**Hand-over after the visit: robot arm for machine tending**

The customer makes small turned and milled parts. Operators lift them from trays into the machines all day, and he can't staff the second shift. He wants a small six-axis robot arm to stand on a table beside each machine. We expect to build 200 a year.

What it must do:
- Carry 7 kg, gripper included, with its centre of mass up to 40 mm in front of the tool face.
- Reach 731 mm from the base's vertical axis to the wrist centre.
- Turn at least 150° each way at the base, and swing a full load half round in 1 s.
- Put a part back within 0.1 mm.
- Stay where it is when the power fails, and know its position after a weekend switched off.

What it must fit:
- The tables have four M10 holes on a 200 mm square. The base, cable apart, may be 280 mm wide at most. There is free room behind it.
- Two people lift it on by hand, so 50 kg at most.
- Grippers have the ISO 9409-1-31.5-4-M5 face. They need a 12-pole signal connector and two air lines for 6 mm tube, both on the forearm, with no hose hanging along the arm.
- The control cabinet exists: six servo drives at 220 V, 24 V for brakes, 5 V for encoders. Its cable ends in a size 24B heavy-duty connector, which plugs in at the rear.

The hall has oil mist and fine chips, and neither may reach drives or wiring.

On our side: we are a small machine-building shop. At this volume we can't have permanent moulds made, and fitters build each arm with hand tools.

# The design

## What the brief asks of each axis

The worst case is the arm stretched level with 7 kg, 40 mm out from the tool face. I lay out the links first: J2 is 50 mm ahead of J1, the upper arm 330 mm, the forearm 350 mm with its line 25 mm above J3, and the tool face 102 mm past the wrist centre. Reach is 50 + 330 + √(350² + 25²) = 731 mm.

Estimated masses are 3.4 kg for the elbow, 3.2 kg for the forearm and 1.9 kg for the wrist, drives included.

| Axis | Needed | Drive's rating | Motor, before losses |
|---|---|---|---|
| J2 | about 113 N m | 137 N m | 2.39 x 120 = 287 N m |
| J3 | 7 x 9.81 x 0.492 = 34, plus 15 of own weight: 49 N m | 52 N m | 1.27 x 100 = 127 N m |
| J4, J5 | 7 x 9.81 x 0.142 = 9.8, plus 0.5: 10.3 N m | 19 and 15 N m | 38 and 25 N m |
| J6 | little, with the load on its axis | 7 N m | 16 N m |

Gravity puts no torque on J1, so its drive works against inertia only: about 9 kg m² stretched. Its 304 N m peak gives 34 rad/s², so it reaches 300°/s in 0.15 s.

## Decisions

**1. Strain-wave reducers on all six axes.** At 872 mm from J1, one arc minute of backlash in a planetary gearbox moves the load 0.25 mm, against 0.1 mm allowed. Strain-wave units have practically none, and these bring their own crossed roller bearing and seals. J1 and J2 take size 32.

**2. J1: the motor stands behind a hollow reducer.** A motor on the axis would block the only way up for the wiring, which would then have to loop round the outside. So the 750 W motor stands 75 mm behind the axis and drives through a belt, 32 to 40 teeth, and 80 : 1. At 5,000 rpm that is 300°/s. Fourteen leads and tubes rise through a 29 mm sleeve and fill about 30 % of it. The motor's box extends to the rear, where there is room, so the width stays that of the 242 mm foot.

**3. J2: the motor lies inside the shoulder drum.** Outside the reducer, a 131 mm motor would reach 241 mm from the arm's middle. The cheek now ends at 126 mm. Inside, the motor drives a 120 : 1 unit directly, and its tail enters a hollow stub in the opposite cheek. The stub and its 130 x 165 bearing reach into the drum, so that cheek is a separate casting, fitted after the arm. The bearing floats 0.5 mm endwise, which leaves the reducer alone to locate the arm sideways.

**4. J3: the motor sits low in the upper arm.** The 400 W motor is 120 mm long and the elbow barrel 110 mm wide, so it can't lie inside on the axis. Placed 158 mm nearer the shoulder, it also saves J2 about 1.5 x 9.81 x 0.158 = 2.3 N m. A 150-tooth belt links two 44-tooth pulleys.

**5. Wrist motors are set back too.** The J4 motor (150 W) lies in the elbow. The J5 motor (100 W) lies across the forearm, 135 mm behind the wrist centre. Only the J6 motor is in the wrist, driving its reducer directly.

**6. Bolted joints must outlast peak torque.** J3's output has twelve M4: 12 x 3.9 kN x 0.15 x 23 mm = 161 N m, against a 107 N m peak. J2 has eight M5: 8 x 6.2 kN x 0.15 x 50 mm = 372 N m, against 353, and the motor adapter's eight M5 clamp the same joint.

**7. End stops.** J2 at full speed stores about 68 J. Each way it meets a polyurethane buffer, 40 mm across and 15 mm high. J3 has less room, so two 12 mm steel pins in polyurethane sleeves meet a block in the fork. A pin is meant to bend before the castings give, and can be renewed with the elbow in place. J1 has a lug and an M8 screw only. J4, J5 and J6 have no stop of their own, so their ranges rest on the controller.

**8. Wiring inside, clamped on both sides of each joint that it crosses.** J4 turns ±190°. Over an estimated 428 mm of free length that twists the leads 190 / 0.428 = 444°/m, so I specify leads and tubes rated for 720°/m. The wrist motors' leads are in two lengths that meet at a bracket in the upper arm, with separate connectors for power and encoders. The air lines run unbroken, as 4 mm tube inside.

**9. Power off.** Every motor has a spring-applied brake. Two lithium cells behind a rear hatch keep the encoders' turn counts. They supply 0.2 mA, so a 60-hour weekend takes 12 mAh of 2,400 in each.

## Making 200 a year

- **Links and covers:** thirteen A356 sand castings, the links treated to T6. Milled from solid, the upper arm alone would start as a 43 kg block (483 x 178 x 184 mm). Sand casting needs only patterns and core boxes. It asks for draft, cores that leave their boxes and 1.5 mm of stock on machined faces. Walls are 4 to 6 mm in the links and 3.4 to 4 mm in the covers.
- **Lids and plates:** 5052 sheet, laser cut. Saddles and bracket are also bent.
- **Motor plates:** 6061 plate, laser cut, then bored and tapped.
- **Adapters:** turned 6061. Reducer pulleys: milled 6061.
- **Bearing stubs and tool flange:** turned C45, blackened.
- **Cable sleeves and J5 guide:** turned acetal, so leads slide on smooth plastic.
- **Seals:** NBR gaskets of 0.6 mm, squeezed to 0.5 mm. The 1 mm gaps between links lie ahead of the seals in reducers and bearings, and of a V-ring at J2.
- **Encoder board:** two-layer FR4.
- **Bought:** motors, reducers, belts, motor pulleys, bearings, connectors, fittings, buffers and clips.

## Assembly

1. Fit the J1 reducer from above and its motor from below. Bolt on the turret, thread the lower leads, and close the lid.
2. Screw the J2 reducer into the left cheek, the upper arm onto it, and the motor into the drum. Add the right cheek, centred by its bearing, then tighten it.
3. Slide the elbow, with its stop pins, into the fork. Fit the J3 reducer, stub, motor and belt.
4. Fit the J4 drive, the forearm, the wrist with its J5 drive, the J6 drive and the tool flange.
5. Thread the upper leads one by one, plug and clamp them, fit the connector plate with its encoder board, close the covers, and zero each axis on its milled lines.

**Service:** belts are tightened by sliding the motor plates in their slots. The brakes of J3, J4 and J5 hold through their belts, so the gripper comes off and forearm and wrist are propped before one of these is slackened. The J3 and J5 belts lie under side covers. The J1 motor and belt are reached through the underside, so the robot must come off its table. Laid on its side, it can swing about J1 once that belt is slack, so there too the arm is propped first. The J1 and J4 belts circle the harness, which has to be drawn back to change them.

## Check against the brief

| Target | Verdict |
|---|---|
| 7 kg, 40 mm out | Drive torque met by calculation, except at J3: its 49 of 52 N m rests on estimated masses, so it isn't shown yet. Elbow, forearm and wrist must be weighed, and J3 needs a larger reducer if the sum then passes 52. The limit is 50 mm. Castings to be tested under load |
| Reach 731 mm | Met |
| Base ±150° | Met, ±170° |
| Half turn in 1 s | About 0.75 s worked out; to be tested |
| Within 0.1 mm | To be tested |
| Holds without power | Brakes on all axes; to be tested under load |
| Position after a weekend | Met by calculation |
| Base 280 mm wide | Met, 242 mm |
| 50 kg | About 40 kg estimated; to be weighed |
| Table holes, 24B connector, forearm outlets | Met: four M10 on a 200 mm square, the 24B at the rear, a 12-pole socket and two fittings for 6 mm tube |
| Cabinet's supplies | Met: 220 V motors, 24 V brakes, 5 V encoders |
| Tool face | Met: it has the standard's holes, recess and 40 mm rim. The flange is 46 mm across to take the J6 output screws, and a gripper that centres on the rim won't go on that, so the front 6.5 mm is turned to 40 mm. The screws' heads reach 40.5 mm across, so they are sunk 0.5 mm below the step, and the J6 zero line lies behind it too. The counterbores cut the rim in eight places, each 4 mm wide, which leaves three quarters of it to centre on |
| Oil mist and chips | To be tested |
| No permanent moulds, hand tools | Sand castings need no such moulds. Screws and nuts take hand tools; whether pins and bearings can be pressed home with them is to be tried on the first arm |

Weak spots that remain:
- The J1 lug holds the drive's peak torque (304 N m / 0.126 m = 2.4 kN). It would break in a full-speed overrun with the arm stretched, about 125 J. This stays open: before release J1 needs a buffered stop worked out for that energy. Until then the guarded space must allow a whole turn.
- With the forearm folded close, it can't roll freely. The controller holds J4 within ±120° past 44° of J3, and within ±5° past 60°.
- Moving leads bend at about 3.5 diameters, which is tight: flexing leads are usually rated for 7.5 or more. Their maker has yet to confirm this bend; if he can't, the bows and coils must be widened. The first arm is cycled with its covers off.
- The castings' heavy places may hold small voids, so the first ones are X-rayed.

design.py (build123d, millimetres) builds the pieces and their assembly, and ends with product, the parts list, where each made piece names the folder of its shop programs. Its other words: bodies: what moves as one, the first standing still; joins: how the copies of a body hold; joints: a tree, each at 0 in the pose drawn; couples: gears, screws, belts and cables; cables: drawn only; order: each copy with the way it comes from, and how far; show: about six seconds of the product at work; stands: false if it is held, hung or bolted down; mounted: what a wall, door or bench holds; edge: stands at a table's edge; yearly: how many are made in a year; spec: the ratings, loads, sizes and flows of such a product; drives: what moves each axis; tools: tool points with their payload. Part 1 of 5:

FILE: design.py
"""Six-axis industrial arm: 7 kg payload, 731 mm reach.

Each moving link is drawn in its own frame: X along the link, Y to the robot's left, Z up when X points level forward.
Drives are drawn along their own Z and set into a link by a plane.
"""
import math
from bisect import bisect
from collections import namedtuple
from copy import copy
from functools import cache
from itertools import accumulate

from build123d import *


# ---------------------------------------------------------------- axes
SHOULDER_X, SHOULDER_Z = 50, 370  # J2, from the foot's centre
ARM_L = 330  # J2 to J3
ELBOW_RISE = 25  # J3 to the line of J4
FOREARM_L = 350  # J3 to the wrist centre
FLANGE_X = 102  # wrist centre to the tool face
POSE = (157, -68.5, 0, 0, 0, 0)  # at zero the upper arm is upright, and the forearm level and pointing away from the connectors
RANGES = ((-170, 170), (-100, 135), (-200, 65), (-190, 190), (-120, 120), (-360, 360))
# The forearm folds so close that it cannot roll all round: the controller keeps J4 within 120 of zero past J3 = 44, and within 5 past J3 = 60
PAD_AT, CLEAR_TO = 0.5, 3.2  # degrees past each end of J2 and J3 at which a buffer is met, between machined faces, and to which the scoops clear the forearm
GAP = 1  # between links that turn on each other
RUBBER, GASKET = 0.6, 0.5  # a gasket as cut, and as squeezed
STOCK = 1.5  # left on cast faces for the mill
SLIP, EASY, TIGHT = 0.03, 0.06, 0.02  # play of a pilot, play of a large turned one, and grip of a press fit
LEAD = 0.5  # lead-in of bores and spigots
BREAK = 0.35  # the mill breaks those cut edges of the castings that a hand meets; they are drawn square
FLOAT = 0.5  # end play of a support bearing in its seat: the reducer alone locates a link
COVER_WALL = 3.4
MARK_W, MARK_L, MARK_DEEP, NOTCH_W, NOTCH_L = 2, 8, 1.5, 14, 5  # the zero line of an axis, and the shallow notch that it stands in at J2
THIN, SHEET, PANEL = 1.52, 2.28, 3.04  # stock gauges

# ---------------------------------------------------------------- bought drives
Plug = namedtuple("Plug", "width height length nose socket")  # a latched plug, and the length of its socket
Motor = namedtuple("Motor", "watts side length flange pilot pilot_h pcd screw holes shaft out key end cap cap_l mouth plug grams")  # mouth: from its face to its sockets, which look to the rear
M750 = Motor(750, 80, 131, 8, 70, 3, 90, 6, 4, 19, 35, 6, 6, 52, 24, 72, Plug(13, 9, 18, 8, 14), 2900)
M400 = Motor(400, 60, 120, 7, 50, 3, 70, 5, 4, 14, 30, 5, 5, 52, 24, 96, Plug(12, 8, 16, 8, 14), 1500)
M100 = Motor(100, 40, 90, 4, 30, 2.5, 46, 4, 2, 8, 25, 3, 3, 36, 16, 58, Plug(10, 7, 14, 7, 12), 560)
M150 = M100._replace(watts=150, length=105, mouth=62, grams=680)
M100_LEADS = M100._replace(mouth=24, plug=None)  # with flying leads, which lie flat enough for the wrist's nose
Reducer = namedtuple("Reducer", "kind size ratio torque od flange pcd count screw body depth out_z out_d out_pcd out_count out_screw in_z in_d in_pcd in_count in_screw shaft bore grams")
J1_UNIT = Reducer("hollow", 32, 80, 118, 147, 11, 132, 12, 5, 115, 32.5, 25, 97, 72, 12, 5, -39.5, 54, 45, 6, 4, 44, 36, (3410, 550, 400))
J3_UNIT = Reducer("high-torque hollow", 20, 100, 52, 95, 8, 84, 12, 3, 74, 25.5, 19, 62, 46, 12, 4, -31.5, 34, 27.5, 6, 3, 26, 21, (938, 276, 120))
J4_UNIT = Reducer("high-torque hollow", 17, 50, 21, 84, 7, 74, 12, 3, 64, 28.5, 20, 54, 40, 12, 3, -35.5, 32, 25.5, 6, 3, 24, 19, (680, 200, 120))
J5_UNIT = Reducer("flat", 17, 80, 15, 70, 5, 62, 8, 3, 54, 0, 21, 40, 27, 6, 4, -3, 20, 13, 4, 3, 20, 0, (310, 110, 30))
PROUD = 3  # an output stands so far out of its housing
J2_RATIO, J2_OD, J2_PCD, J2_SPLINE_D, J2_SPLINE_PCD, J2_RING, J2_L = 120, 142, 132, 110, 100, 26, 42  # hat unit 32
J2_RECESS, J2_SPIGOT = 82, 6  # the pilot in its output, and how far the adapter enters it
J6_RATIO, J6_RING, J6_PCD, J6_BODY, J6_OUT_Z, J6_OUT_D, J6_OUT_PCD, J6_SPIGOT, J6_RECESS = 50, 8, 65, 56, 30, 42, 35, 4, 38  # cup unit 14
Wave = namedtuple("Wave", "od hub back cam front web")  # a wave generator: hub from back, cam from cam to front, all from the motor's face
J2_WAVE, J6_WAVE = Wave(80, 36, 12, 32, 50, 4), Wave(37.6, 20, 9, 12, 28.8, 2)
Bearing = namedtuple("Bearing", "bore od width grams")
J2_BEARING, J3_BEARING, J5_BEARING = Bearing(130, 165, 18, 930), Bearing(50, 65, 7, 52), Bearing(30, 42, 7, 26)

# ---------------------------------------------------------------- belts and pulleys
Profile = namedtuple("Profile", "pitch land back groove depth flare flare_at")  # HTD: land and back from the pitch line; round groove, its depth, and the round that opens its mouth
HTD3, HTD5 = Profile(3, 0.38, 0.8, 1.9, 1.3, 2.381, 0.45), Profile(5, 0.57, 1.1, 3.2, 2.2, 4.763, 1.3)
Belt = namedtuple("Belt", "profile width teeth motor_teeth reducer_teeth middle")  # middle: from the reducer's input face
J1_BELT, J3_BELT, J4_BELT, J5_BELT = Belt(HTD5, 15, 66, 32, 40, -4), Belt(HTD3, 9, 150, 44, 44, 0), Belt(HTD3, 6, 70, 30, 48, 0.5), Belt(HTD3, 6, 120, 30, 30, -1.2)
Pulley = namedtuple("Pulley", "back front web bore")  # a reducer's pulley: how far it reaches each way from the input face
J1_PULLEY, J3_PULLEY, J4_PULLEY, J5_PULLEY = Pulley(13.5, 6, 5, 36), Pulley(5.3, 5, 3.5, 20), Pulley(4.5, 5.5, 4.5, 19), Pulley(4.5, 2, 2.8, 6)
Sheave = namedtuple("Sheave", "face rim hub hub_l screw screw_l grams")  # a motor's pulley, bought
J1_SHEAVE, J3_SHEAVE, WRIST_SHEAVE = Sheave(17, 1.5, 38, 8, 5, 6, 105), Sheave(10.3, 1.2, 30, 7.5, 4, 5, 52), Sheave(7, 1, 20, 6, 3, 4, 18)
Plate = namedtuple("Plate", "thickness length width ear slot_x slot_y screw")  # X runs along the belt
J1_PLATE, J3_PLATE, WRIST_PLATE = Plate(7.94, 86, 120, 86, 26, 52, 5), Plate(6.35, 64, 82, 64, 20, 36, 4), Plate(4.76, 42, 70, 28, 7, 29, 3)
SLOT = 3  # travel that tightens a belt

# ---------------------------------------------------------------- base
BASE_R, BASE_FOOT_R, BASE_H, BASE_WALL = 116, 113, 189, 6
RIM_W = 10  # of the shoulder, under the turret's skirt: it is faced with the J1 seat
FOOT_W, FOOT_T, FOOT_CORNER, FOOT_PITCH = 242, 18, 21, 200
BOX_W, BOX_LOW, BOX_TOP, BOX_BEVEL, BOX_Y = 156, 5, 172, 20, -170.5
STOP_Y, STOP_BOSS, STOP_TOP = -126, 22, 188
J1_SEAT, J1_RING, J1_RING_LOW = 204, 75, 189
SHELF_Z, SHELF_T, SHELF_IN = 147, 9, 42  # carries the J1 motor
HATCH_R, HATCH_HALF, HATCH_Y, HATCH_RIM = 91, 62, -124, 11  # opening in the underside
FOOT_DOWEL, FOOT_DOWEL_X = 8, 112
PLATE_Y = BOX_Y - GASKET - PANEL  # outer face of the connector plate
MAIN_Z, MAIN_FLANGE, MAIN_HOLES, MAIN_BODY, MAIN_CUT = 45, (140, 43), (130, 32), (120, 43), (112, 35)  # size 24B
MAIN_DEEP, HOOD_DEEP, HOOD_BACK, GLAND_DEEP, CATCH_PINS = 29, 71, 96, 50, (22, 38)
LID_X, LID_Z, LID_W, LID_H = -24, 116, 71, 92  # battery hatch
SOCKET_AT, SOCKET_FLANGE, SOCKET_HOLES, SOCKET_CUT, SOCKET_THREAD = (37, 138), 26, 19, 17, 19
MAIN_CABLE, AIR_LINE, TIE_AT, TIE_D = 20, 4, 60, 3.4
POWER_D, LEAD_D, EARTH_D = {1: 6.5, 2: 6.5, 3: 5.5, 4: 4, 5: 4, 6: 4}, 4, 2.8
AIR_AT, AIR_PITCH, AIR_THREAD, AIR_TUBE, AIR_LOOP = (38, 102), 20, 12, 6, 52
LABEL_FROM, LABEL_TO, LABEL_LOW, LABEL_TOP = -24, 19, 74, 142  # type plate: angles and heights
BOARD_Z, BOARD_W, BOARD_H, BOARD_T, BOARD_HOLES, STANDOFF = 108, 133, 80, 1.6, (126, 70), 40
EARTH_AT, EARTH_Y, BOTTOM_EARTH, LUG_T, LUG_L = (65, 30), -150, (70, -15), 0.8, 13
ENCODER_PLUGS, TRUNK_PLUG = [(51 - 15 * k, 74) for k in range(6)], (8, 112)  # on the board, J1 first
CELL_D, CELL_L, HOLDER, HOLDER_AT = 14.5, 50.5, (36, 57, 15), (-24, 117)
CELL_PITCH, PIN_PITCH, PIN_D, PIN_HOLE = 19, 53, 0.9, 1.2  # the holder's solder pins, one at each end of each cell

# ---------------------------------------------------------------- turret
DRUM_R, DRUM_HALF = 89, 74
CHEEK_IN = DRUM_HALF + GAP
CHEEK_EDGE, CHEEK_OUT, CHEEK_BEVEL, RIGHT_LESS = 104, 126, 19, 6  # the right cheek is the slimmer one
FLARE_Z, FLARE_SLOPE = 232, 0.56  # the ring widens from here, mm a mm
THROAT_R, THROAT_DROP = 58, 43  # the hollow under the drum's front, and its angle below level
BACK_LEAN, BACK_R, BACK_RUN = 12, 70, 98  # the cheeks' back edge: lean, the hollow below it, its straight length
FLOOR_Z, FLOOR_FRONT, FLOOR_BACK, FRONT_LIP, BACK_LIP, FLOOR_BLEND = 259, 58, -62, 207, 224, 9
TURRET_WALL, DECK_Z, HUB_T, HUB_R, WEB_R = 6, 229, 9, 56, 82  # the hub keeps its thickness past the J1 seat, and tapers into the deck
LEDGE_Z = 228.5  # under the support cheek
TURRET_HOLE, TURRET_LID, TURRET_LID_Z = 88, 105, 255.5
CHEEK_SEAM, CHEEK_FLOOR, STUB_BORE, STUB_MOUTH = -94, -82, 120, 2
WAY_W, WAY_H, WAY_Z = 48, 18, 244  # cable window between turret and support cheek
J2_FACE, J2_BULKHEAD, J2_BORE, J2_ADAPTER, J2_ADAPTER_D = 68, 58, 83, 14, 114
J2_POCKET = J2_OD + 0.1  # too wide for the boring head, so it is milled with more play
J2_MOUTH = 155  # of that pocket; the face round it takes the lip of the V-ring
V_RING, V_RING_FREE, V_RING_H, V_RING_L, V_GROOVE = 150, 135, 6.5, 8, 8  # seat, free bore, height and fitted length of a V-150L, and the width of its groove in the drum
BUFFER_D, BUFFER_H, BUFFER_Y, BUFFER_SEAT = 40, 15, 50, 44  # the two buffers that stop J2, close to the left cheek, and their spot faces
BUFFER_FLOOR, BUFFER_RIB = 8, 18  # under each seat, and the rib that carries it to the deck and the outer wall
J2_SUNK, J2_SUNK_D = 5.5, 12  # the output screws lie under the adapter
CHEEK_EARTHS = [(x, CHEEK_FLOOR - 4, z) for x, z in ((-35, 309), (-33, 328))]

# ---------------------------------------------------------------- upper arm
ELBOW_R, ELBOW_HALF = 64, 55
ARM_FRONT_R, ARM_BACK_R = 390, 2200  # the hollow edges between drum and elbow
ARM_SEAM, ARM_OUT, ARM_COVER_X = 92, 116, 124
ARM_CROTCH, ARM_GAP, ARM_CROTCH_R = 220, 72, 42
ARM_WALL, SCOOP_WALL, TRAY_Y = 5.5, 4, 77
FRONT_LAND_AT, LAND_LUG = (92, -2), 12  # the flat that meets the front J2 buffer: x and height over the edge, and half the lug at its side; it is milled a little below the skin
BACK_LAND_AT, LAND_HALF, LAND_R, LAND_BACKING = (146, 3), 21, 8, (9, 20)  # the one that meets the back buffer; half a land, its run-out, and the wall behind its inner and outer side
FORK_STOP_X, FORK_STOP_Y, FORK_STOP_Z, FORK_STOP_T, J3_MARK = 81, -58, -15, 18, -50  # the J3 stop in the fork: reach from J3, inner face, middle and thickness; angle of the zero line
ANVIL_D, ANVIL_Y = 15, -63  # a spot face on each side of it
ELBOW_PIN, ELBOW_PIN_L, ELBOW_PIN_R, PIN_OUT = 12, 35, 75, 13  # two steel pins in the elbow meet them, one at each end of the range
PIN_SLEEVE, PIN_LUG, PIN_LUG_L, PIN_FACE = 16, 26, 30, 32  # the sleeve on each pin, the lug that holds it, and the width that is faced there
SCOOP_ROWS = [(60, 77, 2), (92, 67, 2), (115, 61, 2), (138, 56.5, 2.2), (164, 56.5, 2.9), (205, 59, 3.6), (280, 60.5, 3.6)]  # under the folded forearm: from J3 along it, depth, fullness
SCOOP_HALF, BACK_SCOOP = 70, (66, 62)
ARM_EARTHS = [(x, -TRAY_Y - 6, 53) for x in (186, 234)]
J3_SEAT, J3_STUB_SEAT, J3_MOTOR_Y, J3_MOTOR_Z = 64, -66, 79, 18

# ---------------------------------------------------------------- elbow: rows of x, half width, z low, z high, fullness
NECK_R, NECK_X = 59, 115  # the J4 seam, from J3
ELBOW_BACK, ELBOW_CAP, ELBOW_WALL = -64, 9, 4.5
ELBOW_ROWS = [(ELBOW_BACK, 50, -48, 82, 2.9), (-30, 52.5, -53, 84, 2.8), (5, 53.5, -55, 85, 2.7), (42, 54, -55, 85, 2.5), (66, 54.5, -50, 84.5, 2.3), (92, 57.5, -39, 84, 2.08),
              (NECK_X, NECK_R, ELBOW_RISE - NECK_R, ELBOW_RISE + NECK_R, 2)]
J4_SEAT, J4_BULKHEAD, J4_MOTOR_X, ELBOW_HUB = 98, 9, 44, 8
ELBOW_EARTHS, ELBOW_CLIP_AT = [(-50, s * 39, 22) for s in (1, -1)], (-42, 0, 53.5)

# ---------------------------------------------------------------- forearm: rows of x from the wrist centre, half width, half height, fullness
ROOT_X = NECK_X + GAP - FOREARM_L
FORK_IN, FORK_SEAM, FORK_COVER_X, FORK_CROTCH, FORK_EDGE = 42, 50, -186, -65, 13
WRIST_R, WRIST_HALF, WRIST_LEAD = 46, FORK_IN - GAP, 0.8
FOREARM_ROWS = [(ROOT_X, NECK_R, NECK_R, 2), (-212, 57.5, 56.5, 2.25), (FORK_COVER_X, 61, 55.5, 3), (-145, 68.5, 57.5, 3.6), (-95, 72, 60, 4.2), (-52, 70.5, 58.5, 4.8), (-20, 68, 53.5, 5.4), (11, 67, 45.7, 6)]
FOREARM_WALL, ROOT_T, FORK_HOLE, FORK_LID_X = 4, 8, 48, FORK_CROTCH - STOCK
GUSSET_Z, GUSSET_R = 24, 15  # the rear corners of the side windows run out at 45 degrees from this height, and take in the cover's bosses
J5_SEAT, J5_MOTOR_Y, FOREARM_EARTHS = 48, 38, [(-80, -FORK_SEAM, s * 36) for s in (1, -1)]
FOREARM_CLIP_AT, FOREARM_CLIP_RISE = (-112, 30), 35  # the clip that ends the twist of J4: x and height, and the slope of the leads in it
CLIP_LUG_L, CLIP_LUG_T, CLIP_LUG_LEAN = 18, 6, 20  # its lug hangs from the roof, and leans away from the crotch
PAD_Z, PAD_AIR_X, PAD_SOCKET_X = 62, -147, -173  # user outlets on a pad on top
NOSE_D, NOSE_X = 73, 57
WRIST_WALL, WRIST_HUB, J6_ADAPTER, J6_OUT_PILOT = 4, 6, 7, 18
TAIL_ROOM, HUB_FACE = 2.5, 37  # round the J6 motor's tail, in a boss that looks into the fork; the face under the J5 output screws
FLANGE_T = FLANGE_X - NOSE_X - J6_OUT_Z
FLANGE_D, FLANGE_NECK, FLANGE_STEP = 46, 4, 8.5  # the heads of the J6 output screws and the zero line lie behind the step
TOOL_RIM, TOOL_PCD, TOOL_PILOT, TOOL_PIN = 40, 31.5, 20, 5  # rim, holes and recess to ISO 9409-1-31.5-4-M5

# ---------------------------------------------------------------- O-rings that keep the grease of J2 and J6 in
ORing = namedtuple("ORing", "bore cord width at")  # width of its groove, and its place on a spigot
J2_SPIGOT_RING, J2_FACE_RING, J6_SPIGOT_RING, J6_FACE_RING = ORing(78, 2, 2.7, 13), ORing(74, 1.5, 1.984, 0), ORing(35, 1.5, 2, 2), ORing(34, 1.5, 1.984, 0)
SQUEEZED = 0.8  # depth of a groove, as a share of the cord

# ---------------------------------------------------------------- cable guides
Stub = namedtuple("Stub", "bearing bore pilot pilot_l reach flange flange_t pcd count screw")  # reach: from its seat to the bearing
J3_STUB, J5_STUB = Stub(J3_BEARING, 40, 74, 9, 12, 94, 5, 84, 6, 4), Stub(J5_BEARING, 22, 43, 5, 7.5, 60, 3, 52, 4, 3)
Sleeve = namedtuple("Sleeve", "od bore length collar pcd mouth")
J1_SLEEVE, J4_SLEEVE, COLLAR_T = Sleeve(34, 29, 92, 50, 43, 1.5), Sleeve(18.2, 16, 72, 33, 25.5, 1.5), 2.5
GUIDE_D, GUIDE_T, GUIDE_BORE, GUIDE_GRIP, GUIDE_POCKET = 68, 3.2, 19, 0.08, (6.5, 1.9)  # lines the J5 stub and covers its screw heads
Saddle = namedtuple("Saddle", "span pitch length")
TRUNK_SADDLE, SLIM_SADDLE, SADDLE_H, SADDLE_W = Saddle(43, 60, 72), Saddle(27, 44, 56), 15, 16
SADDLE_BOSS, HARNESS_H = 2, 2 * LEAD_D + 0.1  # the milled land under a saddle on a casting, and the harness where it lies flat
WRAP_T, WRAP_W = 6, 20  # the sponge rubber round the harness in a saddle, before it is squeezed
Clip = namedtuple("Clip", "bore reach")  # a P-clip; reach: from its middle to its screw
LEAD_CLIP, SOCKET_CLIP, ELBOW_CLIP, FOREARM_CLIP, CLIP_T, CLIP_W = Clip(8, 11.5), Clip(10, 11), Clip(19, 17), Clip(16, 15.5), 1.2, 10
ELBOW_WRAP_T, FOREARM_WRAP_T, CLIP_WRAP_W = 3.2, 2.4, 12  # the sponge rubber round the leads in the elbow clip and the forearm clip, before it is squeezed
TORSION = 720  # degrees a metre each way: the rating of the robot leads and air tubes that cross J4
CLIP_X, SOCKET_CLIP_X, INLINE_Z = -46, -73, 8

# ---------------------------------------------------------------- connectors in the leads, one to a lead
POWER_LINK, ENCODER_LINK = Plug(10, 10, 8, 7, 20), Plug(13, 10, 8, 7, 20)  # two rows of contacts at 3 mm pitch, each in a cavity of its own: 6 and 8 poles
INLINE_L, INLINE_PLUG_L, INLINE_THREAD, INLINE_NOSE = 20, 18, 8, 6  # round ones of size M8, for the J6 encoder and the tool signals
BRACKET_X, BRACKET_W, BRACKET_H, BRACKET_R, BRACKET_FOOT, BRACKET_HOLES = 198, 62, 30.5, 2, 15, (9, 44)  # carries the sockets of the wrist's six leads in the arm's right tray
LINK_PITCH, LINK_ROWS, LINK_OUT, LINK_EAR, LINK_PLAY = 19.5, (18.5, 6.5), 11, 1.6, 0.15  # their pitch, the heights of the power and the encoder row, their reach out of the wall, their ears, and their play in it
SIGNAL_CLIP_AT = (208, 42)

# ================================================================ shapes that several pieces share
UP = (Align.CENTER, Align.CENTER, Align.MIN)


def on_circle(radius, angle, centre=(0, 0)):
    return centre[0] + radius * math.cos(math.radians(angle)), centre[1] + radius * math.sin(math.radians(angle))


def side_plane(y):
    """The plane at y in which a link is seen from its side: sketch x and y are the link's X and Z."""
    return Plane.XZ.offset(-y)


def arc(centre, radius, start, end):
    return Edge.make_three_point_arc(*(on_circle(radius, a, centre) for a in (start, (start + end) / 2, end)))


def line(a, b):
    return Edge.make_line(a, b)


def prism(outline, y0, y1):
    """A side outline carried across the link from y0 to y1."""
    return Solid.extrude(side_plane(y0) * Face(outline), (0, y1 - y0, 0))


def tiers(outline, levels, ruled=True):
    """A side outline lofted across the link through levels of (y, inset)."""
    return Solid.make_loft([side_plane(y) * outline(inset) for y, inset in levels], ruled)


def turned(points, plane=Plane.XY):
    """The outline of (radius, height) points revolved about the plane's normal."""
    return plane * Solid.revolve(Face(Wire.make_polygon([(r, 0, z) for r, z in points])), 360, Axis.Z)


def block(x0, x1, y0, y1, z0, z1):
    return Solid.make_box(abs(x1 - x0), abs(y1 - y0), abs(z1 - z0), Plane((min(x0, x1), min(y0, y1), min(z0, z1))))


def rounded(points, radius):
    """A closed outline through points, with a radius (or one for each corner) at its corners."""
    edges, ends = [], []
    for k, here in enumerate(points):
        r = radius[k] if isinstance(radius, (list, tuple)) else radius
        here = Vector(here)
        back, on = (Vector(points[k - 1]) - here).normalized(), (Vector(points[(k + 1) % len(points)]) - here).normalized()
        half = math.radians(back.get_angle(on)) / 2
        ends.append((here + back * (r / math.tan(half)), here + on * (r / math.tan(half))))
        edges.append([Edge.make_three_point_arc(ends[k][0], here + (back + on).normalized() * (r / math.sin(half) - r), ends[k][1])] if r else [])
    return Wire([e for k, corner in enumerate(edges) for e in (*corner, line(ends[k][1], ends[(k + 1) % len(points)][0]))])


def cross_section(x, half, z0, z1, n):
    """A link's outline across X: n is 2 for an ellipse and 6 for nearly square."""
    turns = [k * math.pi / 400 for k in range(401)]
    fine = [Vector(x, half * abs(math.sin(t)) ** (2 / n) * (0 < k < 400), (z0 + z1) / 2 + (z1 - z0) / 2 * math.copysign(abs(math.cos(t)) ** (2 / n), math.cos(t))) for k, t in enumerate(turns)]
    fine = [Vector(p.X, p.Y, p.Z - math.copysign(0.014 * p.Y * abs(math.cos(t)) ** 2 * min(n - 2, 1), math.cos(t))) for p, t in zip(fine, turns)]  # draft from the parting
    run = [0, *accumulate((b - a).length for a, b in zip(fine, fine[1:]))]
    spots = [(bisect(run, s := run[-1] * k / 16) - 1, s) for k in range(1, 16)]
    points = [fine[0], *(fine[i] + (fine[i + 1] - fine[i]) * ((s - run[i]) / (run[i + 1] - run[i])) for i, s in spots), fine[-1]]
    left = Edge.make_spline(points, [Vector(0, way, -0.014 * min(n - 2, 1)) * (run[-1] / 16) for way in (1, -1)], parameters=list(range(17)), scale=False)
    return Wire([left, left.mirror(Plane.XZ)])


def even(rows, count):
    """Rows at even steps, on curves that pass through the given ones and never overshoot them."""
    steps = [math.hypot(b[0] - a[0], max(abs(v - u) for u, v in zip(a[1:4], b[1:4]))) for a, b in zip(rows, rows[1:])]
    rates = [[(v - u) / h for u, v in zip(a, b)] for a, b, h in zip(rows, rows[1:], steps)]
    slopes = [rates[0], *([2 * p * q / (p + q) if p * q > 0 else 0 for p, q in zip(a, b)] for a, b in zip(rates, rates[1:])), rates[-1]]
    out = []
    for i in range(count):
        s, k = i * sum(steps) / (count - 1), 0
        while k < len(steps) - 1 and s > steps[k]:
            s, k = s - steps[k], k + 1
        t, h = s / steps[k], steps[k]
        out.append([(1 + 2 * t) * (1 - t) ** 2 * a + t * (1 - t) ** 2 * h * p + t * t * (3 - 2 * t) * b + t * t * (t - 1) * h * q for a, b, p, q in zip(rows[k], rows[k + 1], slopes[k], slopes[k + 1])])
    return out


def sculpted(rows, count):
    return Solid.make_loft([cross_section(*row) for row in even(rows, count)])


def rod(diameter, low, high, plane=Plane.XY, at=(0, 0)):
    return Solid.make_cylinder(diameter / 2, high - low, Plane(plane.from_local_coords((*at, low)), plane.x_dir, plane.z_dir))


def seat(diameter, floor, mouth, plane, past=3):
    """A bore from its floor out past its mouth, with a lead-in."""
    r, way = diameter / 2, math.copysign(1, mouth - floor)
    return turned([(0, floor), (r, floor), (r, mouth - way * LEAD), (r + LEAD, mouth), (r + LEAD, mouth + way * past), (0, mouth + way * past)], plane)


def reamed(diameter, depth, plane):
    """A reamed hole under a plane, in a drilled one that goes 1.5 deeper."""
    r = diameter / 2
    drilled = round(diameter - 0.2, 1) / 2
    return turned([(0, 1), (r, 1), (r, -depth), (drilled, -depth), (drilled, -depth - 1.5), (0, -depth - 1.5 - 0.6 * drilled)], plane)


def oblong(x0, x1, y0, y1, radius):
    return rounded([(x0, y0), (x1, y0), (x1, y1), (x0, y1)], radius)


def stadium(x0, x1, radius):
    return Wire([arc((x0, 0), radius, 90, 270), line((x0, -radius), (x1, -radius)), arc((x1, 0), radius, -90, 90), line((x1, radius), (x0, radius))])


def slab(outline, low, high, plane=Plane.XY):
    return Solid.extrude(plane.offset(low) * Face(outline), plane.z_dir * (high - low))


def about_y(x=0, z=0):
    """A plane whose normal is the link's Y, through the joint at (x, z)."""
    return Plane((x, 0, z), (1, 0, 0), (0, 1, 0))


def about_x(z=0):
    return Plane((0, 0, z), (0, 1, 0), (1, 0, 0))


def spun(plane, angle):
    return Plane(plane.origin, plane.x_dir.rotate(Axis((0, 0, 0), plane.z_dir), angle), plane.z_dir)


def ring(plane, height, pcd, count, start=0):
    return [plane.from_local_coords((*on_circle(pcd / 2, start + 360 * k / count), height)) for k in range(count)]


def corners(x, y):
    return [(a * x, b * y) for a in (-1, 1) for b in (-1, 1)]


class Mark:
    """A milled zero line: its floor runs from start to end, and it is open for height toward up."""

    def __init__(self, start, end, up, height):
        self.start, self.end, self.up, self.height = Vector(start), Vector(end), Vector(up), height

    def groove(self):
        run = self.end - self.start
        return slab(stadium(0, run.length, MARK_W / 2), 0, self.height + 1, Plane(self.start, run, self.up))


def rim_mark(centre, out, radius, up, length=MARK_L):
    """A zero line on a rim, beginning at the joint's face, which looks toward up."""
    foot, out = Vector(centre) - Vector(up) * length, Vector(out)
    return Mark(foot + out * (radius - MARK_DEEP + MARK_W / 2), foot + out * (radius + MARK_W), up, length)


def grooves(marks):
    return [mark.groove() for mark in marks]


def face_at(shape, axis, value):
    """The largest flat face of a shape that lies square to an axis at that value."""
    k = "XYZ".index(axis)
    flat = [f for f in shape.faces().filter_by(GeomType.PLANE) if abs(tuple(f.center())[k] - value) < 0.01 and abs(tuple(f.normal_at())[k]) > 0.999]
    return max(flat, key=lambda f: f.area)


# ================================================================ where the drives and screws sit
def pitch_radius(belt, teeth):
    return teeth * belt.profile.pitch / (2 * math.pi)


@cache
def belt_span(belt):
    """Centre distance at which the belt is taut, and the slant of its runs."""
    r1, r2, span = pitch_radius(belt, belt.reducer_teeth), pitch_radius(belt, belt.motor_teeth), 100
    for _ in range(20):
        slant = math.asin((r1 - r2) / span)
        span = (belt.teeth * belt.profile.pitch - r1 * (math.pi + 2 * slant) - r2 * (math.pi - 2 * slant)) / (2 * math.cos(slant))
    return span, slant


class Stage:
    """A belted joint: the reducer on its plane (Z toward the output), the motor on its plate (Z along the shaft), and both pulleys in mesh with the belt."""

    def __init__(self, unit, plane, belt, pulley, motor, sheave, plate, face, turn):
        self.unit, self.plane, self.belt, self.pulley, self.motor, self.sheave, self.plate, self.face = unit, plane, belt, pulley, motor, sheave, plate, face
        self.motor_plane = spun(face, turn)
        middle = plane.from_local_coords((0, 0, unit.in_z + belt.middle))
        beside = face.origin + face.z_dir * (middle - face.origin).dot(face.z_dir)
        self.belt_plane = Plane(middle, beside - middle, plane.z_dir)
        span, slant = belt_span(belt)
        pitch, run = belt.profile.pitch, span * math.cos(slant)
        self.input_plane = spun(self.belt_plane, 90 - math.degrees(slant - pitch / 2 / pitch_radius(belt, belt.reducer_teeth))).offset(-unit.in_z - belt.middle)
        groove = spun(self.belt_plane, 90 - math.degrees(slant + (pitch / 2 - run) % pitch / pitch_radius(belt, belt.motor_teeth))).x_dir
        self.shaft_plane, self.sheave_plane = Plane(face.origin, groove, face.z_dir), Plane(beside, groove, face.z_dir)
        self.pulley_plane = self.input_plane.offset(unit.in_z)


def arm_edge(radius, side):
    """Centre of the arm's hollow front (side -1) or back (+1) edge, and the angles at which it leaves the drum and meets the elbow."""
    x = ((radius + DRUM_R) ** 2 - (radius + ELBOW_R) ** 2 + ARM_L ** 2) / (2 * ARM_L)
    z = side * math.sqrt((radius + DRUM_R) ** 2 - x * x)
    return (x, z), math.degrees(math.atan2(z, x)), math.degrees(math.atan2(z, x - ARM_L))


def arm_land(radius, side, x, height, angle=None):
    """A milled land on an edge of the upper arm; its normal looks outward, square to the edge or at that angle."""
    (cx, cz), _, _ = arm_edge(radius, side)
    out = Vector(cx - x, 0, side * math.sqrt(radius ** 2 - (cx - x) ** 2)).normalized()
    normal = out if angle is None else Vector(1, 0, 0).rotate(Axis.Y, -angle)
    return Plane(Vector(cx, BUFFER_Y, cz) - out * (radius - height), Vector(0, 1, 0).cross(normal), normal)


def buffer_seat(land, angle):
    """The seat on the turret of the buffer that a land meets at that angle of J2; its X points away from J1."""
    met = Plane(Pos(SHOULDER_X, 0, SHOULDER_Z) * Rot(0, angle - 90, 0) * land.location)
    return Plane(met.offset(BUFFER_H).origin, met.x_dir * math.copysign(1, met.x_dir.X * met.origin.X), -met.z_dir)


def anvil(side):
    """A spot face on the stop in the fork, looking to the arm's back (side 1) or front (-1), over the place where its pin meets it."""
    z = FORK_STOP_Z + side * (FORK_STOP_T / 2 - STOCK)
    return Plane((ARM_L - math.sqrt(ELBOW_PIN_R ** 2 - (z + side * PIN_SLEEVE / 2) ** 2), ANVIL_Y, z), z_dir=(0, 0, side))


def pin_plane(side, end):
    """The face of the elbow's lug whose pin meets that spot face just past that end of J3; its X points away from the axis."""
    pin = anvil(side).offset(PIN_SLEEVE / 2).origin
    angle = math.degrees(math.atan2(pin.Z, pin.X - ARM_L)) + 90 + end - side * PAD_AT
    return spun(side_plane(-ELBOW_HALF), angle).shift_origin(side_plane(-ELBOW_HALF).from_local_coords(on_circle(ELBOW_PIN_R, angle)))


J1_MOTOR_Y = -belt_span(J1_BELT)[0]
J3_MOTOR_X = ARM_L - math.sqrt(belt_span(J3_BELT)[0] ** 2 - J3_MOTOR_Z ** 2)
J4_MOTOR_Z = ELBOW_RISE - belt_span(J4_BELT)[0]
J5_MOTOR_X = -belt_span(J5_BELT)[0]
J1 = Stage(J1_UNIT, Plane.XY.offset(J1_SEAT), J1_BELT, J1_PULLEY, M750, J1_SHEAVE, J1_PLATE, Plane((0, J1_MOTOR_Y, SHELF_Z - J1_PLATE.thickness), (0, 1, 0), (0, 0, 1)), -90)
J3 = Stage(J3_UNIT, Plane((ARM_L, J3_SEAT + J3_UNIT.flange, 0), (1, 0, 0), (0, -1, 0)), J3_BELT, J3_PULLEY, M400, J3_SHEAVE, J3_PLATE, about_y(J3_MOTOR_X, J3_MOTOR_Z).offset(J3_MOTOR_Y), 180)
J4 = Stage(J4_UNIT, about_x(ELBOW_RISE).offset(J4_SEAT), J4_BELT, J4_PULLEY, M150, WRIST_SHEAVE, WRIST_PLATE, Plane((J4_MOTOR_X, 0, J4_MOTOR_Z), (0, 0, 1), (1, 0, 0)), 0)
J5 = Stage(J5_UNIT, Plane((0, J5_SEAT + J5_UNIT.flange, 0), (1, 0, 0), (0, -1, 0)), J5_BELT, J5_PULLEY, M100, WRIST_SHEAVE, WRIST_PLATE, about_y(J5_MOTOR_X).offset(J5_MOTOR_Y), 180)
J1_OUT = J1_SEAT + J1_UNIT.out_z  # on the turret
J3_OUT = J3_SEAT + J3_UNIT.flange - J3_UNIT.out_z  # on the elbow
J4_OUT = J4_SEAT + J4_UNIT.out_z - FOREARM_L  # on the forearm
J5_OUT = J5_SEAT + J5_UNIT.flange - J5_UNIT.out_z  # on the wrist
SHOULDER, ELBOW, HUB = about_y(SHOULDER_X, SHOULDER_Z), about_y(ARM_L), about_y()
J2_SEAT = J2_FACE + J2_L
J2_MOTOR = HUB.offset(J2_BULKHEAD - J2_ADAPTER)
J2_CASE = spun(J2_MOTOR, 90)
J2_BEARING_Y = GAP - DRUM_HALF
J3_STUB_PLANE, J5_STUB_PLANE = ELBOW.offset(J3_STUB_SEAT), HUB.offset(-J5_SEAT)
J6_PLANE = Plane((NOSE_X, 0, 0), (0, -1, 0), (1, 0, 0))
J6_MOTOR = J6_PLANE.offset(-J6_SPIGOT - J6_ADAPTER)
FLANGE_PLANE = Plane((NOSE_X + J6_OUT_Z, 0, 0), (0, 0, 1), (1, 0, 0))
PANEL_PLANE = side_plane(PLATE_Y)
BOARD_PLANE = Plane((0, PLATE_Y + PANEL + STANDOFF + BOARD_T, BOARD_Z), (1, 0, 0), (0, -1, 0))
HOLDER_PLANE = Plane((HOLDER_AT[0], BOARD_PLANE.origin.Y - BOARD_T, HOLDER_AT[1]), (1, 0, 0), (0, -1, 0))
MAIN_PLANE = Plane((0, PLATE_Y, MAIN_Z), (1, 0, 0), (0, -1, 0))
GLAND_PLANE = Plane((-MAIN_BODY[0] / 2 + 4, 0, MAIN_DEEP + GLAND_DEEP), (0, 1, 0), (-math.cos(math.radians(12)), 0, math.sin(math.radians(12))))  # on the hood
CELL_PINS = corners(CELL_PITCH / 2, PIN_PITCH / 2)
CELL_PLANES = [Plane((s * CELL_PITCH / 2, -s * CELL_L / 2, CELL_D / 2 + 1.5), z_dir=(0, s, 0)) for s in (-1, 1)]  # in the holder
BASE_SADDLE = Plane((-52, 5, BOX_LOW), (1, 0, 0), (0, 0, 1))
CHEEK_SADDLE = Plane((16, CHEEK_FLOOR - SADDLE_BOSS, 290), (1, 0, 0), (0, -1, 0))
ARM_SADDLE = Plane((255, -TRAY_Y - SADDLE_BOSS, 6), (0, 0, -1), (0, -1, 0))
BRACKET_PLANE, J5_GUIDE_PLANE = Plane((BRACKET_X, -TRAY_Y - SADDLE_BOSS, 0), (1, 0, 0), (0, -1, 0)), J5_STUB_PLANE.offset(-J5_STUB.flange_t)
LINK_SIZES = {"power": POWER_LINK, "encoder": ENCODER_LINK}
LINK_PLANES = {(kind, axis): Plane((-LINK_OUT, (axis - 5) * LINK_PITCH, row), (0, 0, 1), (1, 0, 0)) for kind, row in zip(LINK_SIZES, LINK_ROWS) for axis in (4, 5, 6)}  # the sockets' mouths, on the bracket
CLIP_PLANE, ELBOW_CLIP_PLANE = Plane((CLIP_X, -FORK_SEAM, 0), (0, 0, 1), (0, -1, 0)), Plane(ELBOW_CLIP_AT, (0, 0, 1), (-1, 0, 0))
FOREARM_CLIP_PLANE = spun(Plane((FOREARM_CLIP_AT[0], CLIP_T + FOREARM_CLIP.bore / 2, FOREARM_CLIP_AT[1]), (0, 0, 1), (0, -1, 0)), -FOREARM_CLIP_RISE)  # the leads run along its Y
SOCKET_CLIP_PLANES = [Plane((SOCKET_CLIP_X, -FORK_SEAM, s * INLINE_Z), (0, 0, s), (0, -1, 0)) for s in (1, -1)]
SIGNAL_CLIP_PLANE = Plane((SIGNAL_CLIP_AT[0], -TRAY_Y - SADDLE_BOSS, SIGNAL_CLIP_AT[1]), (0, 0, 1), (0, -1, 0))
J6_ENCODER_LINK, SIGNAL_LINK = (Plane(p.from_local_coords((0, 0, CLIP_T + SOCKET_CLIP.bore / 2)), (0, 0, 1), (1, 0, 0)).offset(CLIP_W / 2 - INLINE_L) for p in (SOCKET_CLIP_PLANES[1], SIGNAL_CLIP_PLANE))
J6_POWER_LINK = Plane(SOCKET_CLIP_PLANES[0].offset(CLIP_T).origin, (0, -1, 0), (1, 0, 0)).offset(CLIP_W / 2 - POWER_LINK.socket)
# The earth lugs of each link, one to a wire: that of the wire from the base, then that of the wire that goes on. Each points along its plane's Y
LUGS = {"base": [Plane((EARTH_AT[0], EARTH_Y, EARTH_AT[1]), (1, 0, 0), (0, -1, 0))], "turret": [Plane(point, (0, 0, -1), (0, -1, 0)) for point in CHEEK_EARTHS],
        "upper arm": [Plane(point, x_dir, (0, -1, 0)) for point, x_dir in zip(ARM_EARTHS, ((0, 0, 1), (-1, 0, 0)))], "elbow": [Plane(point, (0, -1, 0), (-1, 0, 0)) for point in ELBOW_EARTHS],
        "forearm": [Plane(point, (0, 0, 1), (0, -1, 0)) for point in FOREARM_EARTHS], "wrist": [side_plane(J5_OUT - WRIST_HUB)]}
BOTTOM_LUG = Plane((*BOTTOM_EARTH, BOX_LOW), (-1, 0, 0), (0, 0, 1))
J1_SLEEVE_PLANE, J4_SLEEVE_PLANE = Plane.XY.offset(J1_OUT + HUB_T), about_x().offset(J4_OUT + ROOT_T)
BASE_SOCKET, FOREARM_SOCKET = PANEL_PLANE.shift_origin(PANEL_PLANE.from_local_coords(SOCKET_AT)), Plane((PAD_SOCKET_X, 0, PAD_Z))
BASE_AIR, FOREARM_AIR = PANEL_PLANE.shift_origin(PANEL_PLANE.from_local_coords(AIR_AT)), Plane((PAD_AIR_X, 0, PAD_Z), (0, 1, 0), (0, 0, 1))

# The end stops, for an overrun at full speed with the rated load
#   J2, 68 J: a buffer of 19 cm3 each way, squeezed 4 mm in front and 5 behind before the castings meet, by 30 kN at most.
#   J3, 31 J in 3.2 mm: the pin's sleeve takes the drive's peak torque, and 3 J in the first 1.4 mm. The soft steel pin then bends at 15 kN,
#     before its lug or the stop in the fork gives, and takes the rest. It is drawn out and renewed with the elbow in place.
FRONT_LAND, BACK_LAND = arm_land(ARM_FRONT_R, -1, *FRONT_LAND_AT), arm_land(ARM_BACK_R, 1, *BACK_LAND_AT, 180 + RANGES[1][0] - PAD_AT)
BUFFER_SEATS = [buffer_seat(BACK_LAND, RANGES[1][0] - PAD_AT), buffer_seat(FRONT_LAND, RANGES[1][1] + PAD_AT)]
ANVILS, PIN_PLANES = [anvil(side) for side in (1, -1)], [pin_plane(side, end) for side, end in zip((1, -1), RANGES[2])]

PITCH = {2.5: 0.45, 3: 0.5, 4: 0.7, 5: 0.8, 6: 1, 8: 1.25, 10: 1.5}
CLEAR = {2.5: 2.9, 3: 3.4, 4: 4.5, 5: 5.5, 6: 6.6, 8: 9, 10: 11}

HEAD = {2.5: 4.5, 3: 5.5, 4: 7, 5: 8.5, 6: 10, 8: 13, 10: 16}
SUNK = {3: 6.2, 4: 7.8, 5: 9.5}
TAP_DRILL = {2.5: 2.05, 3: 2.5, 4: 3.3, 5: 4.2, 6: 5, 8: 6.8}
WASHER = {3: (7, 0.5), 4: (9, 0.8), 5: (15, 1.2)}
SCREWS = {}


def thread(size, pitch, start, end, male=False):
    return {"male": male, "d": size, "pitch": pitch, "from": [round(v, 3) for v in start], "to": [round(v, 3) for v in end]}


class Screws:
    """A set of like screws on one body: where their heads bear, the way the heads face, and the grip that they pass before their thread.

    A screw that bears on a slot, or at full preload on a casting, has a captive washer, and its length counts from there.
    All go in with threadlocker, which also seals the threads that run through a wall; it isn't drawn
    """

    def __init__(self, name, body, points, way, size, length, grip, button=False, washer=False):
        self.nominal, length = length, length - (WASHER[size][1] if washer else 0)
        self.name, self.body, self.size, self.length, self.grip, self.button, self.washer = name, body, size, length, grip, button, washer
        self.planes = [Plane(point, z_dir=way) for point in points]
        self.tapped = length + PITCH[size] * 1.6  # from the head
        self.drilled = self.tapped + PITCH[size] * 2
        SCREWS[name] = self

    def through(self, wall):
        """Their threads go right through a wall of that thickness."""
        self.tapped = max(self.tapped, self.grip + wall + 2.2 * PITCH[self.size])
        self.drilled = self.tapped + PITCH[self.size] * 2

    def shallow(self):
        """Their drill stops just past the reach of the tap, which leaves a floor in a thin wall."""
        self.drilled = self.tapped + PITCH[self.size] * 1.2

    def holes(self, sunk=0):
        """Clearance holes through the grip, with counterbores that reach sunk above the heads' faces."""
        r = CLEAR[self.size] / 2
        top = [(SUNK[self.size] / 2, 0), (SUNK[self.size] / 2, sunk), (0, sunk)] if sunk else [(0, 0)]
        return [turned([(0, -self.grip - 0.01), (r, -self.grip - 0.01), (r, 0), *top], plane) for plane in self.planes]

    def threads(self):
        r, core = self.size / 2, TAP_DRILL[self.size] / 2
        return [turned([(0, 0.2 - self.grip), (r, 0.2 - self.grip), (r, -self.tapped), (core, -self.tapped), (core, -self.drilled), (0, -self.drilled - 0.6 * core)], plane) for plane in self.planes]

    def pads(self, diameter, depth):
        """Cast bosses under what they clamp, with stock for the spot faces."""
        return [rod(diameter, -self.grip - depth, STOCK - self.grip, plane) for plane in self.planes]

    def spot_faces(self, diameter, under=0):
        return [rod(diameter, -under, 3 - under, plane) for plane in self.planes]

    def far_side(self):
        """Where their nuts bear."""
        return [Plane(p.origin - p.z_dir * self.grip, z_dir=-p.z_dir) for p in self.planes]

    def seen_from(self, frame):
        """The same set in the coordinates of a piece that lies on that plane."""
        local = copy(self)
        local.planes = [Plane(frame.to_local_coords(p.origin), z_dir=frame.to_local_coords(frame.origin + p.z_dir)) for p in self.planes]
        return local

    def listed(self):
        """Their threads in a bought part."""
        return [thread(self.size, PITCH[self.size], p.origin - p.z_dir * self.grip, p.origin - p.z_dir * self.tapped) for p in self.planes]

    def spots(self):
        """Where they stand in the side view of a link."""
        return [(plane.origin.X, plane.origin.Z) for plane in self.planes]


def drive_screws(joint, stage, body, out_body, out_plane, out_grip, lengths, from_output, plate_from_motor):
    """The five sets of a belted joint: reducer flange, reducer output, pulley, motor and motor plate."""
    unit, plane, motor, plate = stage.unit, stage.plane, stage.motor, stage.plate
    slots = [stage.face.from_local_coords((x, y, 0 if plate_from_motor else plate.thickness)) for x, y in corners(plate.slot_x, plate.slot_y)]
    stage.screws = (Screws(f"{joint} flange screw", body, ring(plane, unit.flange * from_output, unit.pcd, unit.count), plane.z_dir * (1 if from_output else -1), unit.screw, lengths[0], unit.flange),
                    Screws(f"{joint} output screw", out_body, ring(out_plane, out_grip, unit.out_pcd, unit.out_count), out_plane.z_dir, unit.out_screw, lengths[1], out_grip, washer=stage is J3),
                    Screws(f"{joint} pulley screw", f"{joint} input", ring(stage.pulley_plane, -stage.pulley.web, unit.in_pcd, unit.in_count), -plane.z_dir, unit.in_screw, lengths[2], stage.pulley.web, stage in (J3, J5)),
                    Screws(f"{joint} motor screw", body, ring(stage.motor_plane, -motor.flange, motor.pcd, motor.holes, 45), -stage.face.z_dir, motor.screw, lengths[3], motor.flange),
                    Screws(f"{joint} plate screw", body, slots, stage.face.z_dir * (-1 if plate_from_motor else 1), plate.screw, lengths[4], plate.thickness, washer=True))
    return stage.screws


def sideways(spots, y):
    return [(x, y, z) for x, z in spots]


def saddle_screws(name, body, saddle, plane):
    return Screws(name, body, [plane.from_local_coords((s * saddle.pitch / 2, 0, THIN)) for s in (-1, 1)], plane.z_dir, 4, 6, THIN, True)


def sleeve_screws(name, body, sleeve, plane):
    return Screws(name, body, ring(plane, COLLAR_T, sleeve.pcd, 3, 90), plane.z_dir, 3, 6, COLLAR_T, True)


def earth_screw(name, body):
    return Screws(name, body, [lug.offset(LUG_T).origin for lug in LUGS[body]], LUGS[body][0].z_dir, 4, 8 if body == "base" else 6, LUG_T, body == "wrist")


def clip_screws(name, body, clip, *planes):
    return Screws(name, body, [plane.from_local_coords((clip.reach, 0, 2 * CLIP_T)) for plane in planes], planes[0].z_dir, 3, 6 if clip is LEAD_CLIP else 8, 2 * CLIP_T, True)


def socket_screws(name, body, plane, length):
    return Screws(name, body, [plane.from_local_coords((x, y, 2)) for x, y in corners(SOCKET_HOLES / 2, SOCKET_HOLES / 2)], plane.z_dir, 2.5, length, 2, True)


LEFT, RIGHT, ABOVE, BELOW, AHEAD, BEHIND = (0, 1, 0), (0, -1, 0), (0, 0, 1), (0, 0, -1), (1, 0, 0), (-1, 0, 0)
J1_OUT_PLANE, J3_OUT_PLANE, J4_OUT_PLANE, J5_OUT_PLANE = Plane.XY.offset(J1_OUT), side_plane(J3_OUT), about_x().offset(J4_OUT), side_plane(J5_OUT)
J1_FLANGE, J1_OUTPUT, J1_INPUT, J1_MOUNT, J1_SLOTS = drive_screws("J1", J1, "base", "turret", J1_OUT_PLANE, HUB_T, (20, 16, 10, 16, 20), True, True)
J3_FLANGE, J3_OUTPUT, J3_INPUT, J3_MOUNT, J3_SLOTS = drive_screws("J3", J3, "upper arm", "elbow", J3_OUT_PLANE, ELBOW_HUB, (14, 16, 8, 12, 16), False, False)
J4_FLANGE, J4_OUTPUT, J4_INPUT, J4_MOUNT, J4_SLOTS = drive_screws("J4", J4, "elbow", "forearm", J4_OUT_PLANE, ROOT_T, (14, 14, 8, 8, 12), True, True)
J5_FLANGE, J5_OUTPUT, J5_INPUT, J5_MOUNT, J5_SLOTS = drive_screws("J5", J5, "forearm", "wrist", J5_OUT_PLANE, WRIST_HUB, (10, 12, 6, 8, 12), False, False)
J2_FLANGE = Screws("J2 flange screw", "turret", ring(SHOULDER, J2_SEAT - J2_RING, J2_PCD, 12), RIGHT, 5, 35, J2_RING)
J2_OUTPUT = Screws("J2 output screw", "upper arm", ring(HUB, J2_BULKHEAD + J2_SUNK, J2_SPLINE_PCD, 8), RIGHT, 5, 12, J2_FACE - J2_BULKHEAD - J2_SUNK)
J2_JOIN = Screws("J2 adapter screw", "upper arm", ring(J2_MOTOR, 6, J2_SPLINE_PCD, 8, 22.5), RIGHT, 5, 25, J2_FACE - J2_BULKHEAD + J2_ADAPTER - 6)
J2_END = Screws("J2 shaft screw", "J2 rotor", ring(J2_MOTOR, M750.out + J2_WAVE.web, 0, 1), LEFT, M750.end, 12, J2_WAVE.web)
J2_MOUNT = Screws("J2 motor screw", "upper arm", ring(J2_MOTOR, -M750.flange, M750.pcd, 4, 45), RIGHT, 6, 20, M750.flange)
J6_FLANGE = Screws("J6 flange screw", "wrist", ring(J6_PLANE, J6_RING, J6_PCD, 8, 22.5), AHEAD, 4, 16, J6_RING)
J6_OUTPUT = Screws("J6 output screw", "flange", ring(FLANGE_PLANE, 5, J6_OUT_PCD, 8, 22.5), AHEAD, 3, 10, 5)
TOOL_SCREWS = Screws("Tool screw", None, ring(Plane.XY, FLANGE_T, TOOL_PCD, 4, 45), ABOVE, 5, 7, 0)
J6_JOIN = Screws("J6 adapter screw", "wrist", ring(J6_MOTOR, 3.5, M100.pcd, 4)[1:], BEHIND, 3, 8, J6_ADAPTER - 3.5)  # none under the motor's leads
J6_END = Screws("J6 shaft screw", "J6 rotor", ring(J6_MOTOR, M100.out + J6_WAVE.web, 0, 1), AHEAD, M100.end, 6, J6_WAVE.web, True)
J6_MOUNT = Screws("J6 motor screw", "wrist", ring(J6_MOTOR, -M100.flange, M100.pcd, 2, 45), BEHIND, 4, 10, M100.flange)
J3_SUPPORT = Screws("J3 stub screw", "upper arm", ring(J3_STUB_PLANE, -J3_STUB.flange_t, J3_STUB.pcd, J3_STUB.count, 30), RIGHT, 4, 14, J3_STUB.flange_t)
J5_SUPPORT = Screws("J5 stub screw", "forearm", ring(J5_STUB_PLANE, -J5_STUB.flange_t, J5_STUB.pcd, J5_STUB.count, 45), RIGHT, 3, 8, J5_STUB.flange_t, True)
FOOT_BOLTS = Screws("Foot bolt", "base", [(x, y, FOOT_T + 1.5) for x, y in corners(FOOT_PITCH / 2, FOOT_PITCH / 2)], ABOVE, 10, 30, FOOT_T + 1.5)
STOP_SCREW = Screws("J1 stop screw", "base", [(0, STOP_Y, STOP_TOP)], ABOVE, 8, 12, 0)
BOTTOM_SPOTS = [(s * x, y) for x, y in (on_circle(HATCH_R + 5.5, 65), on_circle(HATCH_R + 5.5, 10), (HATCH_HALF + 5.5, -84), (40, HATCH_Y - 5.5)) for s in (-1, 1)]
BOTTOM_SCREWS = Screws("Bottom screw", "base", [(x, y, BOX_LOW - SHEET) for x, y in BOTTOM_SPOTS], BELOW, 4, 10, SHEET + GASKET, True)
PANEL_SCREWS = Screws("Panel screw", "base", sideways([(s * x, z) for x, z in ((50, 166.5), (72.5, 90), (72.5, 15)) for s in (-1, 1)], PLATE_Y), RIGHT, 4, 12, PANEL + GASKET, True)
BOARD_SPOTS = [(x, BOARD_Z + z) for x, z in corners(BOARD_HOLES[0] / 2, BOARD_HOLES[1] / 2)]
STANDOFF_SCREWS = Screws("Standoff screw", "base", sideways(BOARD_SPOTS, PLATE_Y), RIGHT, 3, 8, PANEL, True)
BOARD_SCREWS = Screws("Board screw", "base", sideways(BOARD_SPOTS, BOARD_PLANE.origin.Y), LEFT, 3, 6, BOARD_T, True)
HOLDER_SCREWS = Screws("Holder screw", "base", sideways([(HOLDER_AT[0], HOLDER_AT[1] + z) for z in (-18, 18)], BOARD_PLANE.origin.Y), LEFT, 3, 5, BOARD_T, True)
EARTH_SCREW, CHEEK_EARTH_SCREW, ARM_EARTH_SCREW = earth_screw("Earth screw", "base"), earth_screw("Turret earth screw", "turret"), earth_screw("Arm earth screw", "upper arm")
ELBOW_EARTH_SCREW, FOREARM_EARTH_SCREW, WRIST_EARTH_SCREW = earth_screw("Elbow earth screw", "elbow"), earth_screw("Forearm earth screw", "forearm"), earth_screw("Wrist earth screw", "wrist")
BOTTOM_EARTH_SCREW = Screws("Bottom earth screw", "base", [BOTTOM_LUG.offset(-SHEET).origin], BELOW, 4, 10, SHEET + LUG_T, True)
HATCH_SCREWS = Screws("Hatch screw", "base", sideways([(LID_X + x, LID_Z + z) for x, z in corners(LID_W / 2 - 7, LID_H / 2 - 4.5)], PLATE_Y - GASKET - THIN), RIGHT, 3, 6, THIN + GASKET, True)
MAIN_SCREWS = Screws("Connector screw", "base", sideways([(x, MAIN_Z + z) for x, z in corners(MAIN_HOLES[0] / 2, MAIN_HOLES[1] / 2)], PLATE_Y - 6), RIGHT, 4, 16, 6 + PANEL)
BASE_SOCKET_SCREWS, FOREARM_SOCKET_SCREWS = socket_screws("Base socket screw", "base", BASE_SOCKET, 5), socket_screws("Forearm socket screw", "forearm", FOREARM_SOCKET, 6)
BASE_SADDLE_SCREWS = Screws("Base saddle screw", "base", [BASE_SADDLE.from_local_coords((s * TRUNK_SADDLE.pitch / 2, 0, -SHEET)) for s in (-1, 1)], BELOW, 4, 10, SHEET + THIN, True)
CHEEK_SADDLE_SCREWS = saddle_screws("Cheek saddle screw", "turret", TRUNK_SADDLE, CHEEK_SADDLE)
ARM_SADDLE_SCREWS = saddle_screws("Arm saddle screw", "upper arm", SLIM_SADDLE, ARM_SADDLE)
BRACKET_SCREWS = Screws("Bracket screw", "upper arm", [BRACKET_PLANE.from_local_coords((BRACKET_HOLES[0], s * BRACKET_HOLES[1] / 2, THIN)) for s in (-1, 1)], RIGHT, 3, 6, THIN, True)
LID_SCREWS = Screws("Turret lid screw", "turret", ring(Plane.XY, TURRET_LID_Z + GASKET + THIN, TURRET_HOLE + 9, 4, 45), ABOVE, 3, 6, THIN + GASKET, True)
J1_SLEEVE_SCREWS, J4_SLEEVE_SCREWS = sleeve_screws("J1 sleeve screw", "turret", J1_SLEEVE, J1_SLEEVE_PLANE), sleeve_screws("J4 sleeve screw", "forearm", J4_SLEEVE, J4_SLEEVE_PLANE)
CLIP_SCREW, SOCKET_CLIP_SCREWS = clip_screws("Clip screw", "forearm", LEAD_CLIP, CLIP_PLANE), clip_screws("Socket clip screw", "forearm", SOCKET_CLIP, *SOCKET_CLIP_PLANES)
ELBOW_CLIP_SCREW, SIGNAL_CLIP_SCREW = clip_screws("Elbow clip screw", "elbow", ELBOW_CLIP, ELBOW_CLIP_PLANE), clip_screws("Signal clip screw", "upper arm", SOCKET_CLIP, SIGNAL_CLIP_PLANE)
FOREARM_CLIP_SCREW = clip_screws("Forearm clip screw", "forearm", FOREARM_CLIP, FOREARM_CLIP_PLANE)
CHEEK_SCREWS = Screws("Cheek screw", "turret", sideways([(x, WAY_Z) for x in (-50, -33, 33, 50)], CHEEK_FLOOR + STOCK), RIGHT, 5, 16, -CHEEK_FLOOR - STOCK - CHEEK_IN)
CHEEK_DOWEL, DOWEL_D, DOWEL_L, DOWEL_OUT, DOWEL_PLAY = (64, 241), 6, 14, 6, 2
BACK_STUD, FRONT_STUD = (Screws(f"{end} buffer stud", "turret", [plane.origin], plane.z_dir, 8, 10, 0) for end, plane in zip(("Back", "Front"), BUFFER_SEATS))
SHOULDER_SPOTS = [*(on_circle(DRUM_R - 7.5, a, (SHOULDER_X, SHOULDER_Z)) for a in (0, 78, 156)), (-55, 277), (89, 276)]
SHOULDER_SCREWS = Screws("Shoulder cover screw", "turret", sideways(SHOULDER_SPOTS, CHEEK_SEAM - 4), RIGHT, 4, 12, 4)
ARM_SPOTS = [(155, -40.5), (316, -55.5), (158, 64.5), (316, 57.5)]
ARM_LEFT_SCREWS = Screws("Left arm cover screw", "upper arm", sideways(ARM_SPOTS, ARM_SEAM + 6), LEFT, 4, 14, 6)
ARM_RIGHT_SCREWS = Screws("Right arm cover screw", "upper arm", sideways(ARM_SPOTS, -ARM_SEAM - 6), RIGHT, 4, 14, 6)
ELBOW_SPOTS = [(s * y, z) for y, z in ((26, 71), (44, 2)) for s in (-1, 1)]
ELBOW_SCREWS = Screws("Elbow cover screw", "elbow", [(ELBOW_BACK - 4, y, z) for y, z in ELBOW_SPOTS], BEHIND, 3, 10, 4)
FORK_SPOTS = [(41, 0), (-45, -48.5), (-45, 48.5), (-177, -36.5), (-177, 36.5)]
FORK_LEFT_SCREWS = Screws("Left forearm cover screw", "forearm", sideways(FORK_SPOTS, FORK_SEAM + 3), LEFT, 3, 8, 3)
FORK_RIGHT_SCREWS = Screws("Right forearm cover screw", "forearm", sideways(FORK_SPOTS, -FORK_SEAM - 3), RIGHT, 3, 8, 3)
FORK_LID_SCREWS = Screws("Fork lid screw", "forearm", [(FORK_LID_X + GASKET + THIN, s * (FORK_HOLE / 2 + 5), 0) for s in (-1, 1)], AHEAD, 3, 6, THIN + GASKET, True)
for tapped, wall in ((BOTTOM_SCREWS, 9), (J1_SLOTS, SHELF_T), (CHEEK_SCREWS, 11), (J3_SUPPORT, 11.5), (J3_SLOTS, 7.5), (BRACKET_SCREWS, 7.5), (SIGNAL_CLIP_SCREW, 7.5), (J4_SLOTS, 7), (WRIST_EARTH_SCREW, WRIST_HUB + STOCK),
                     (J4_SLEEVE_SCREWS, ROOT_T), (FORK_LID_SCREWS, 3.5), (J5_FLANGE, 7.5), (J5_SUPPORT, 7.5), (J5_SLOTS, 6), (FOREARM_SOCKET_SCREWS, 11.5), (FOREARM_CLIP_SCREW, CLIP_LUG_T)):
    tapped.through(wall)
for tapped in (FORK_LEFT_SCREWS, FORK_RIGHT_SCREWS):
    tapped.shallow()
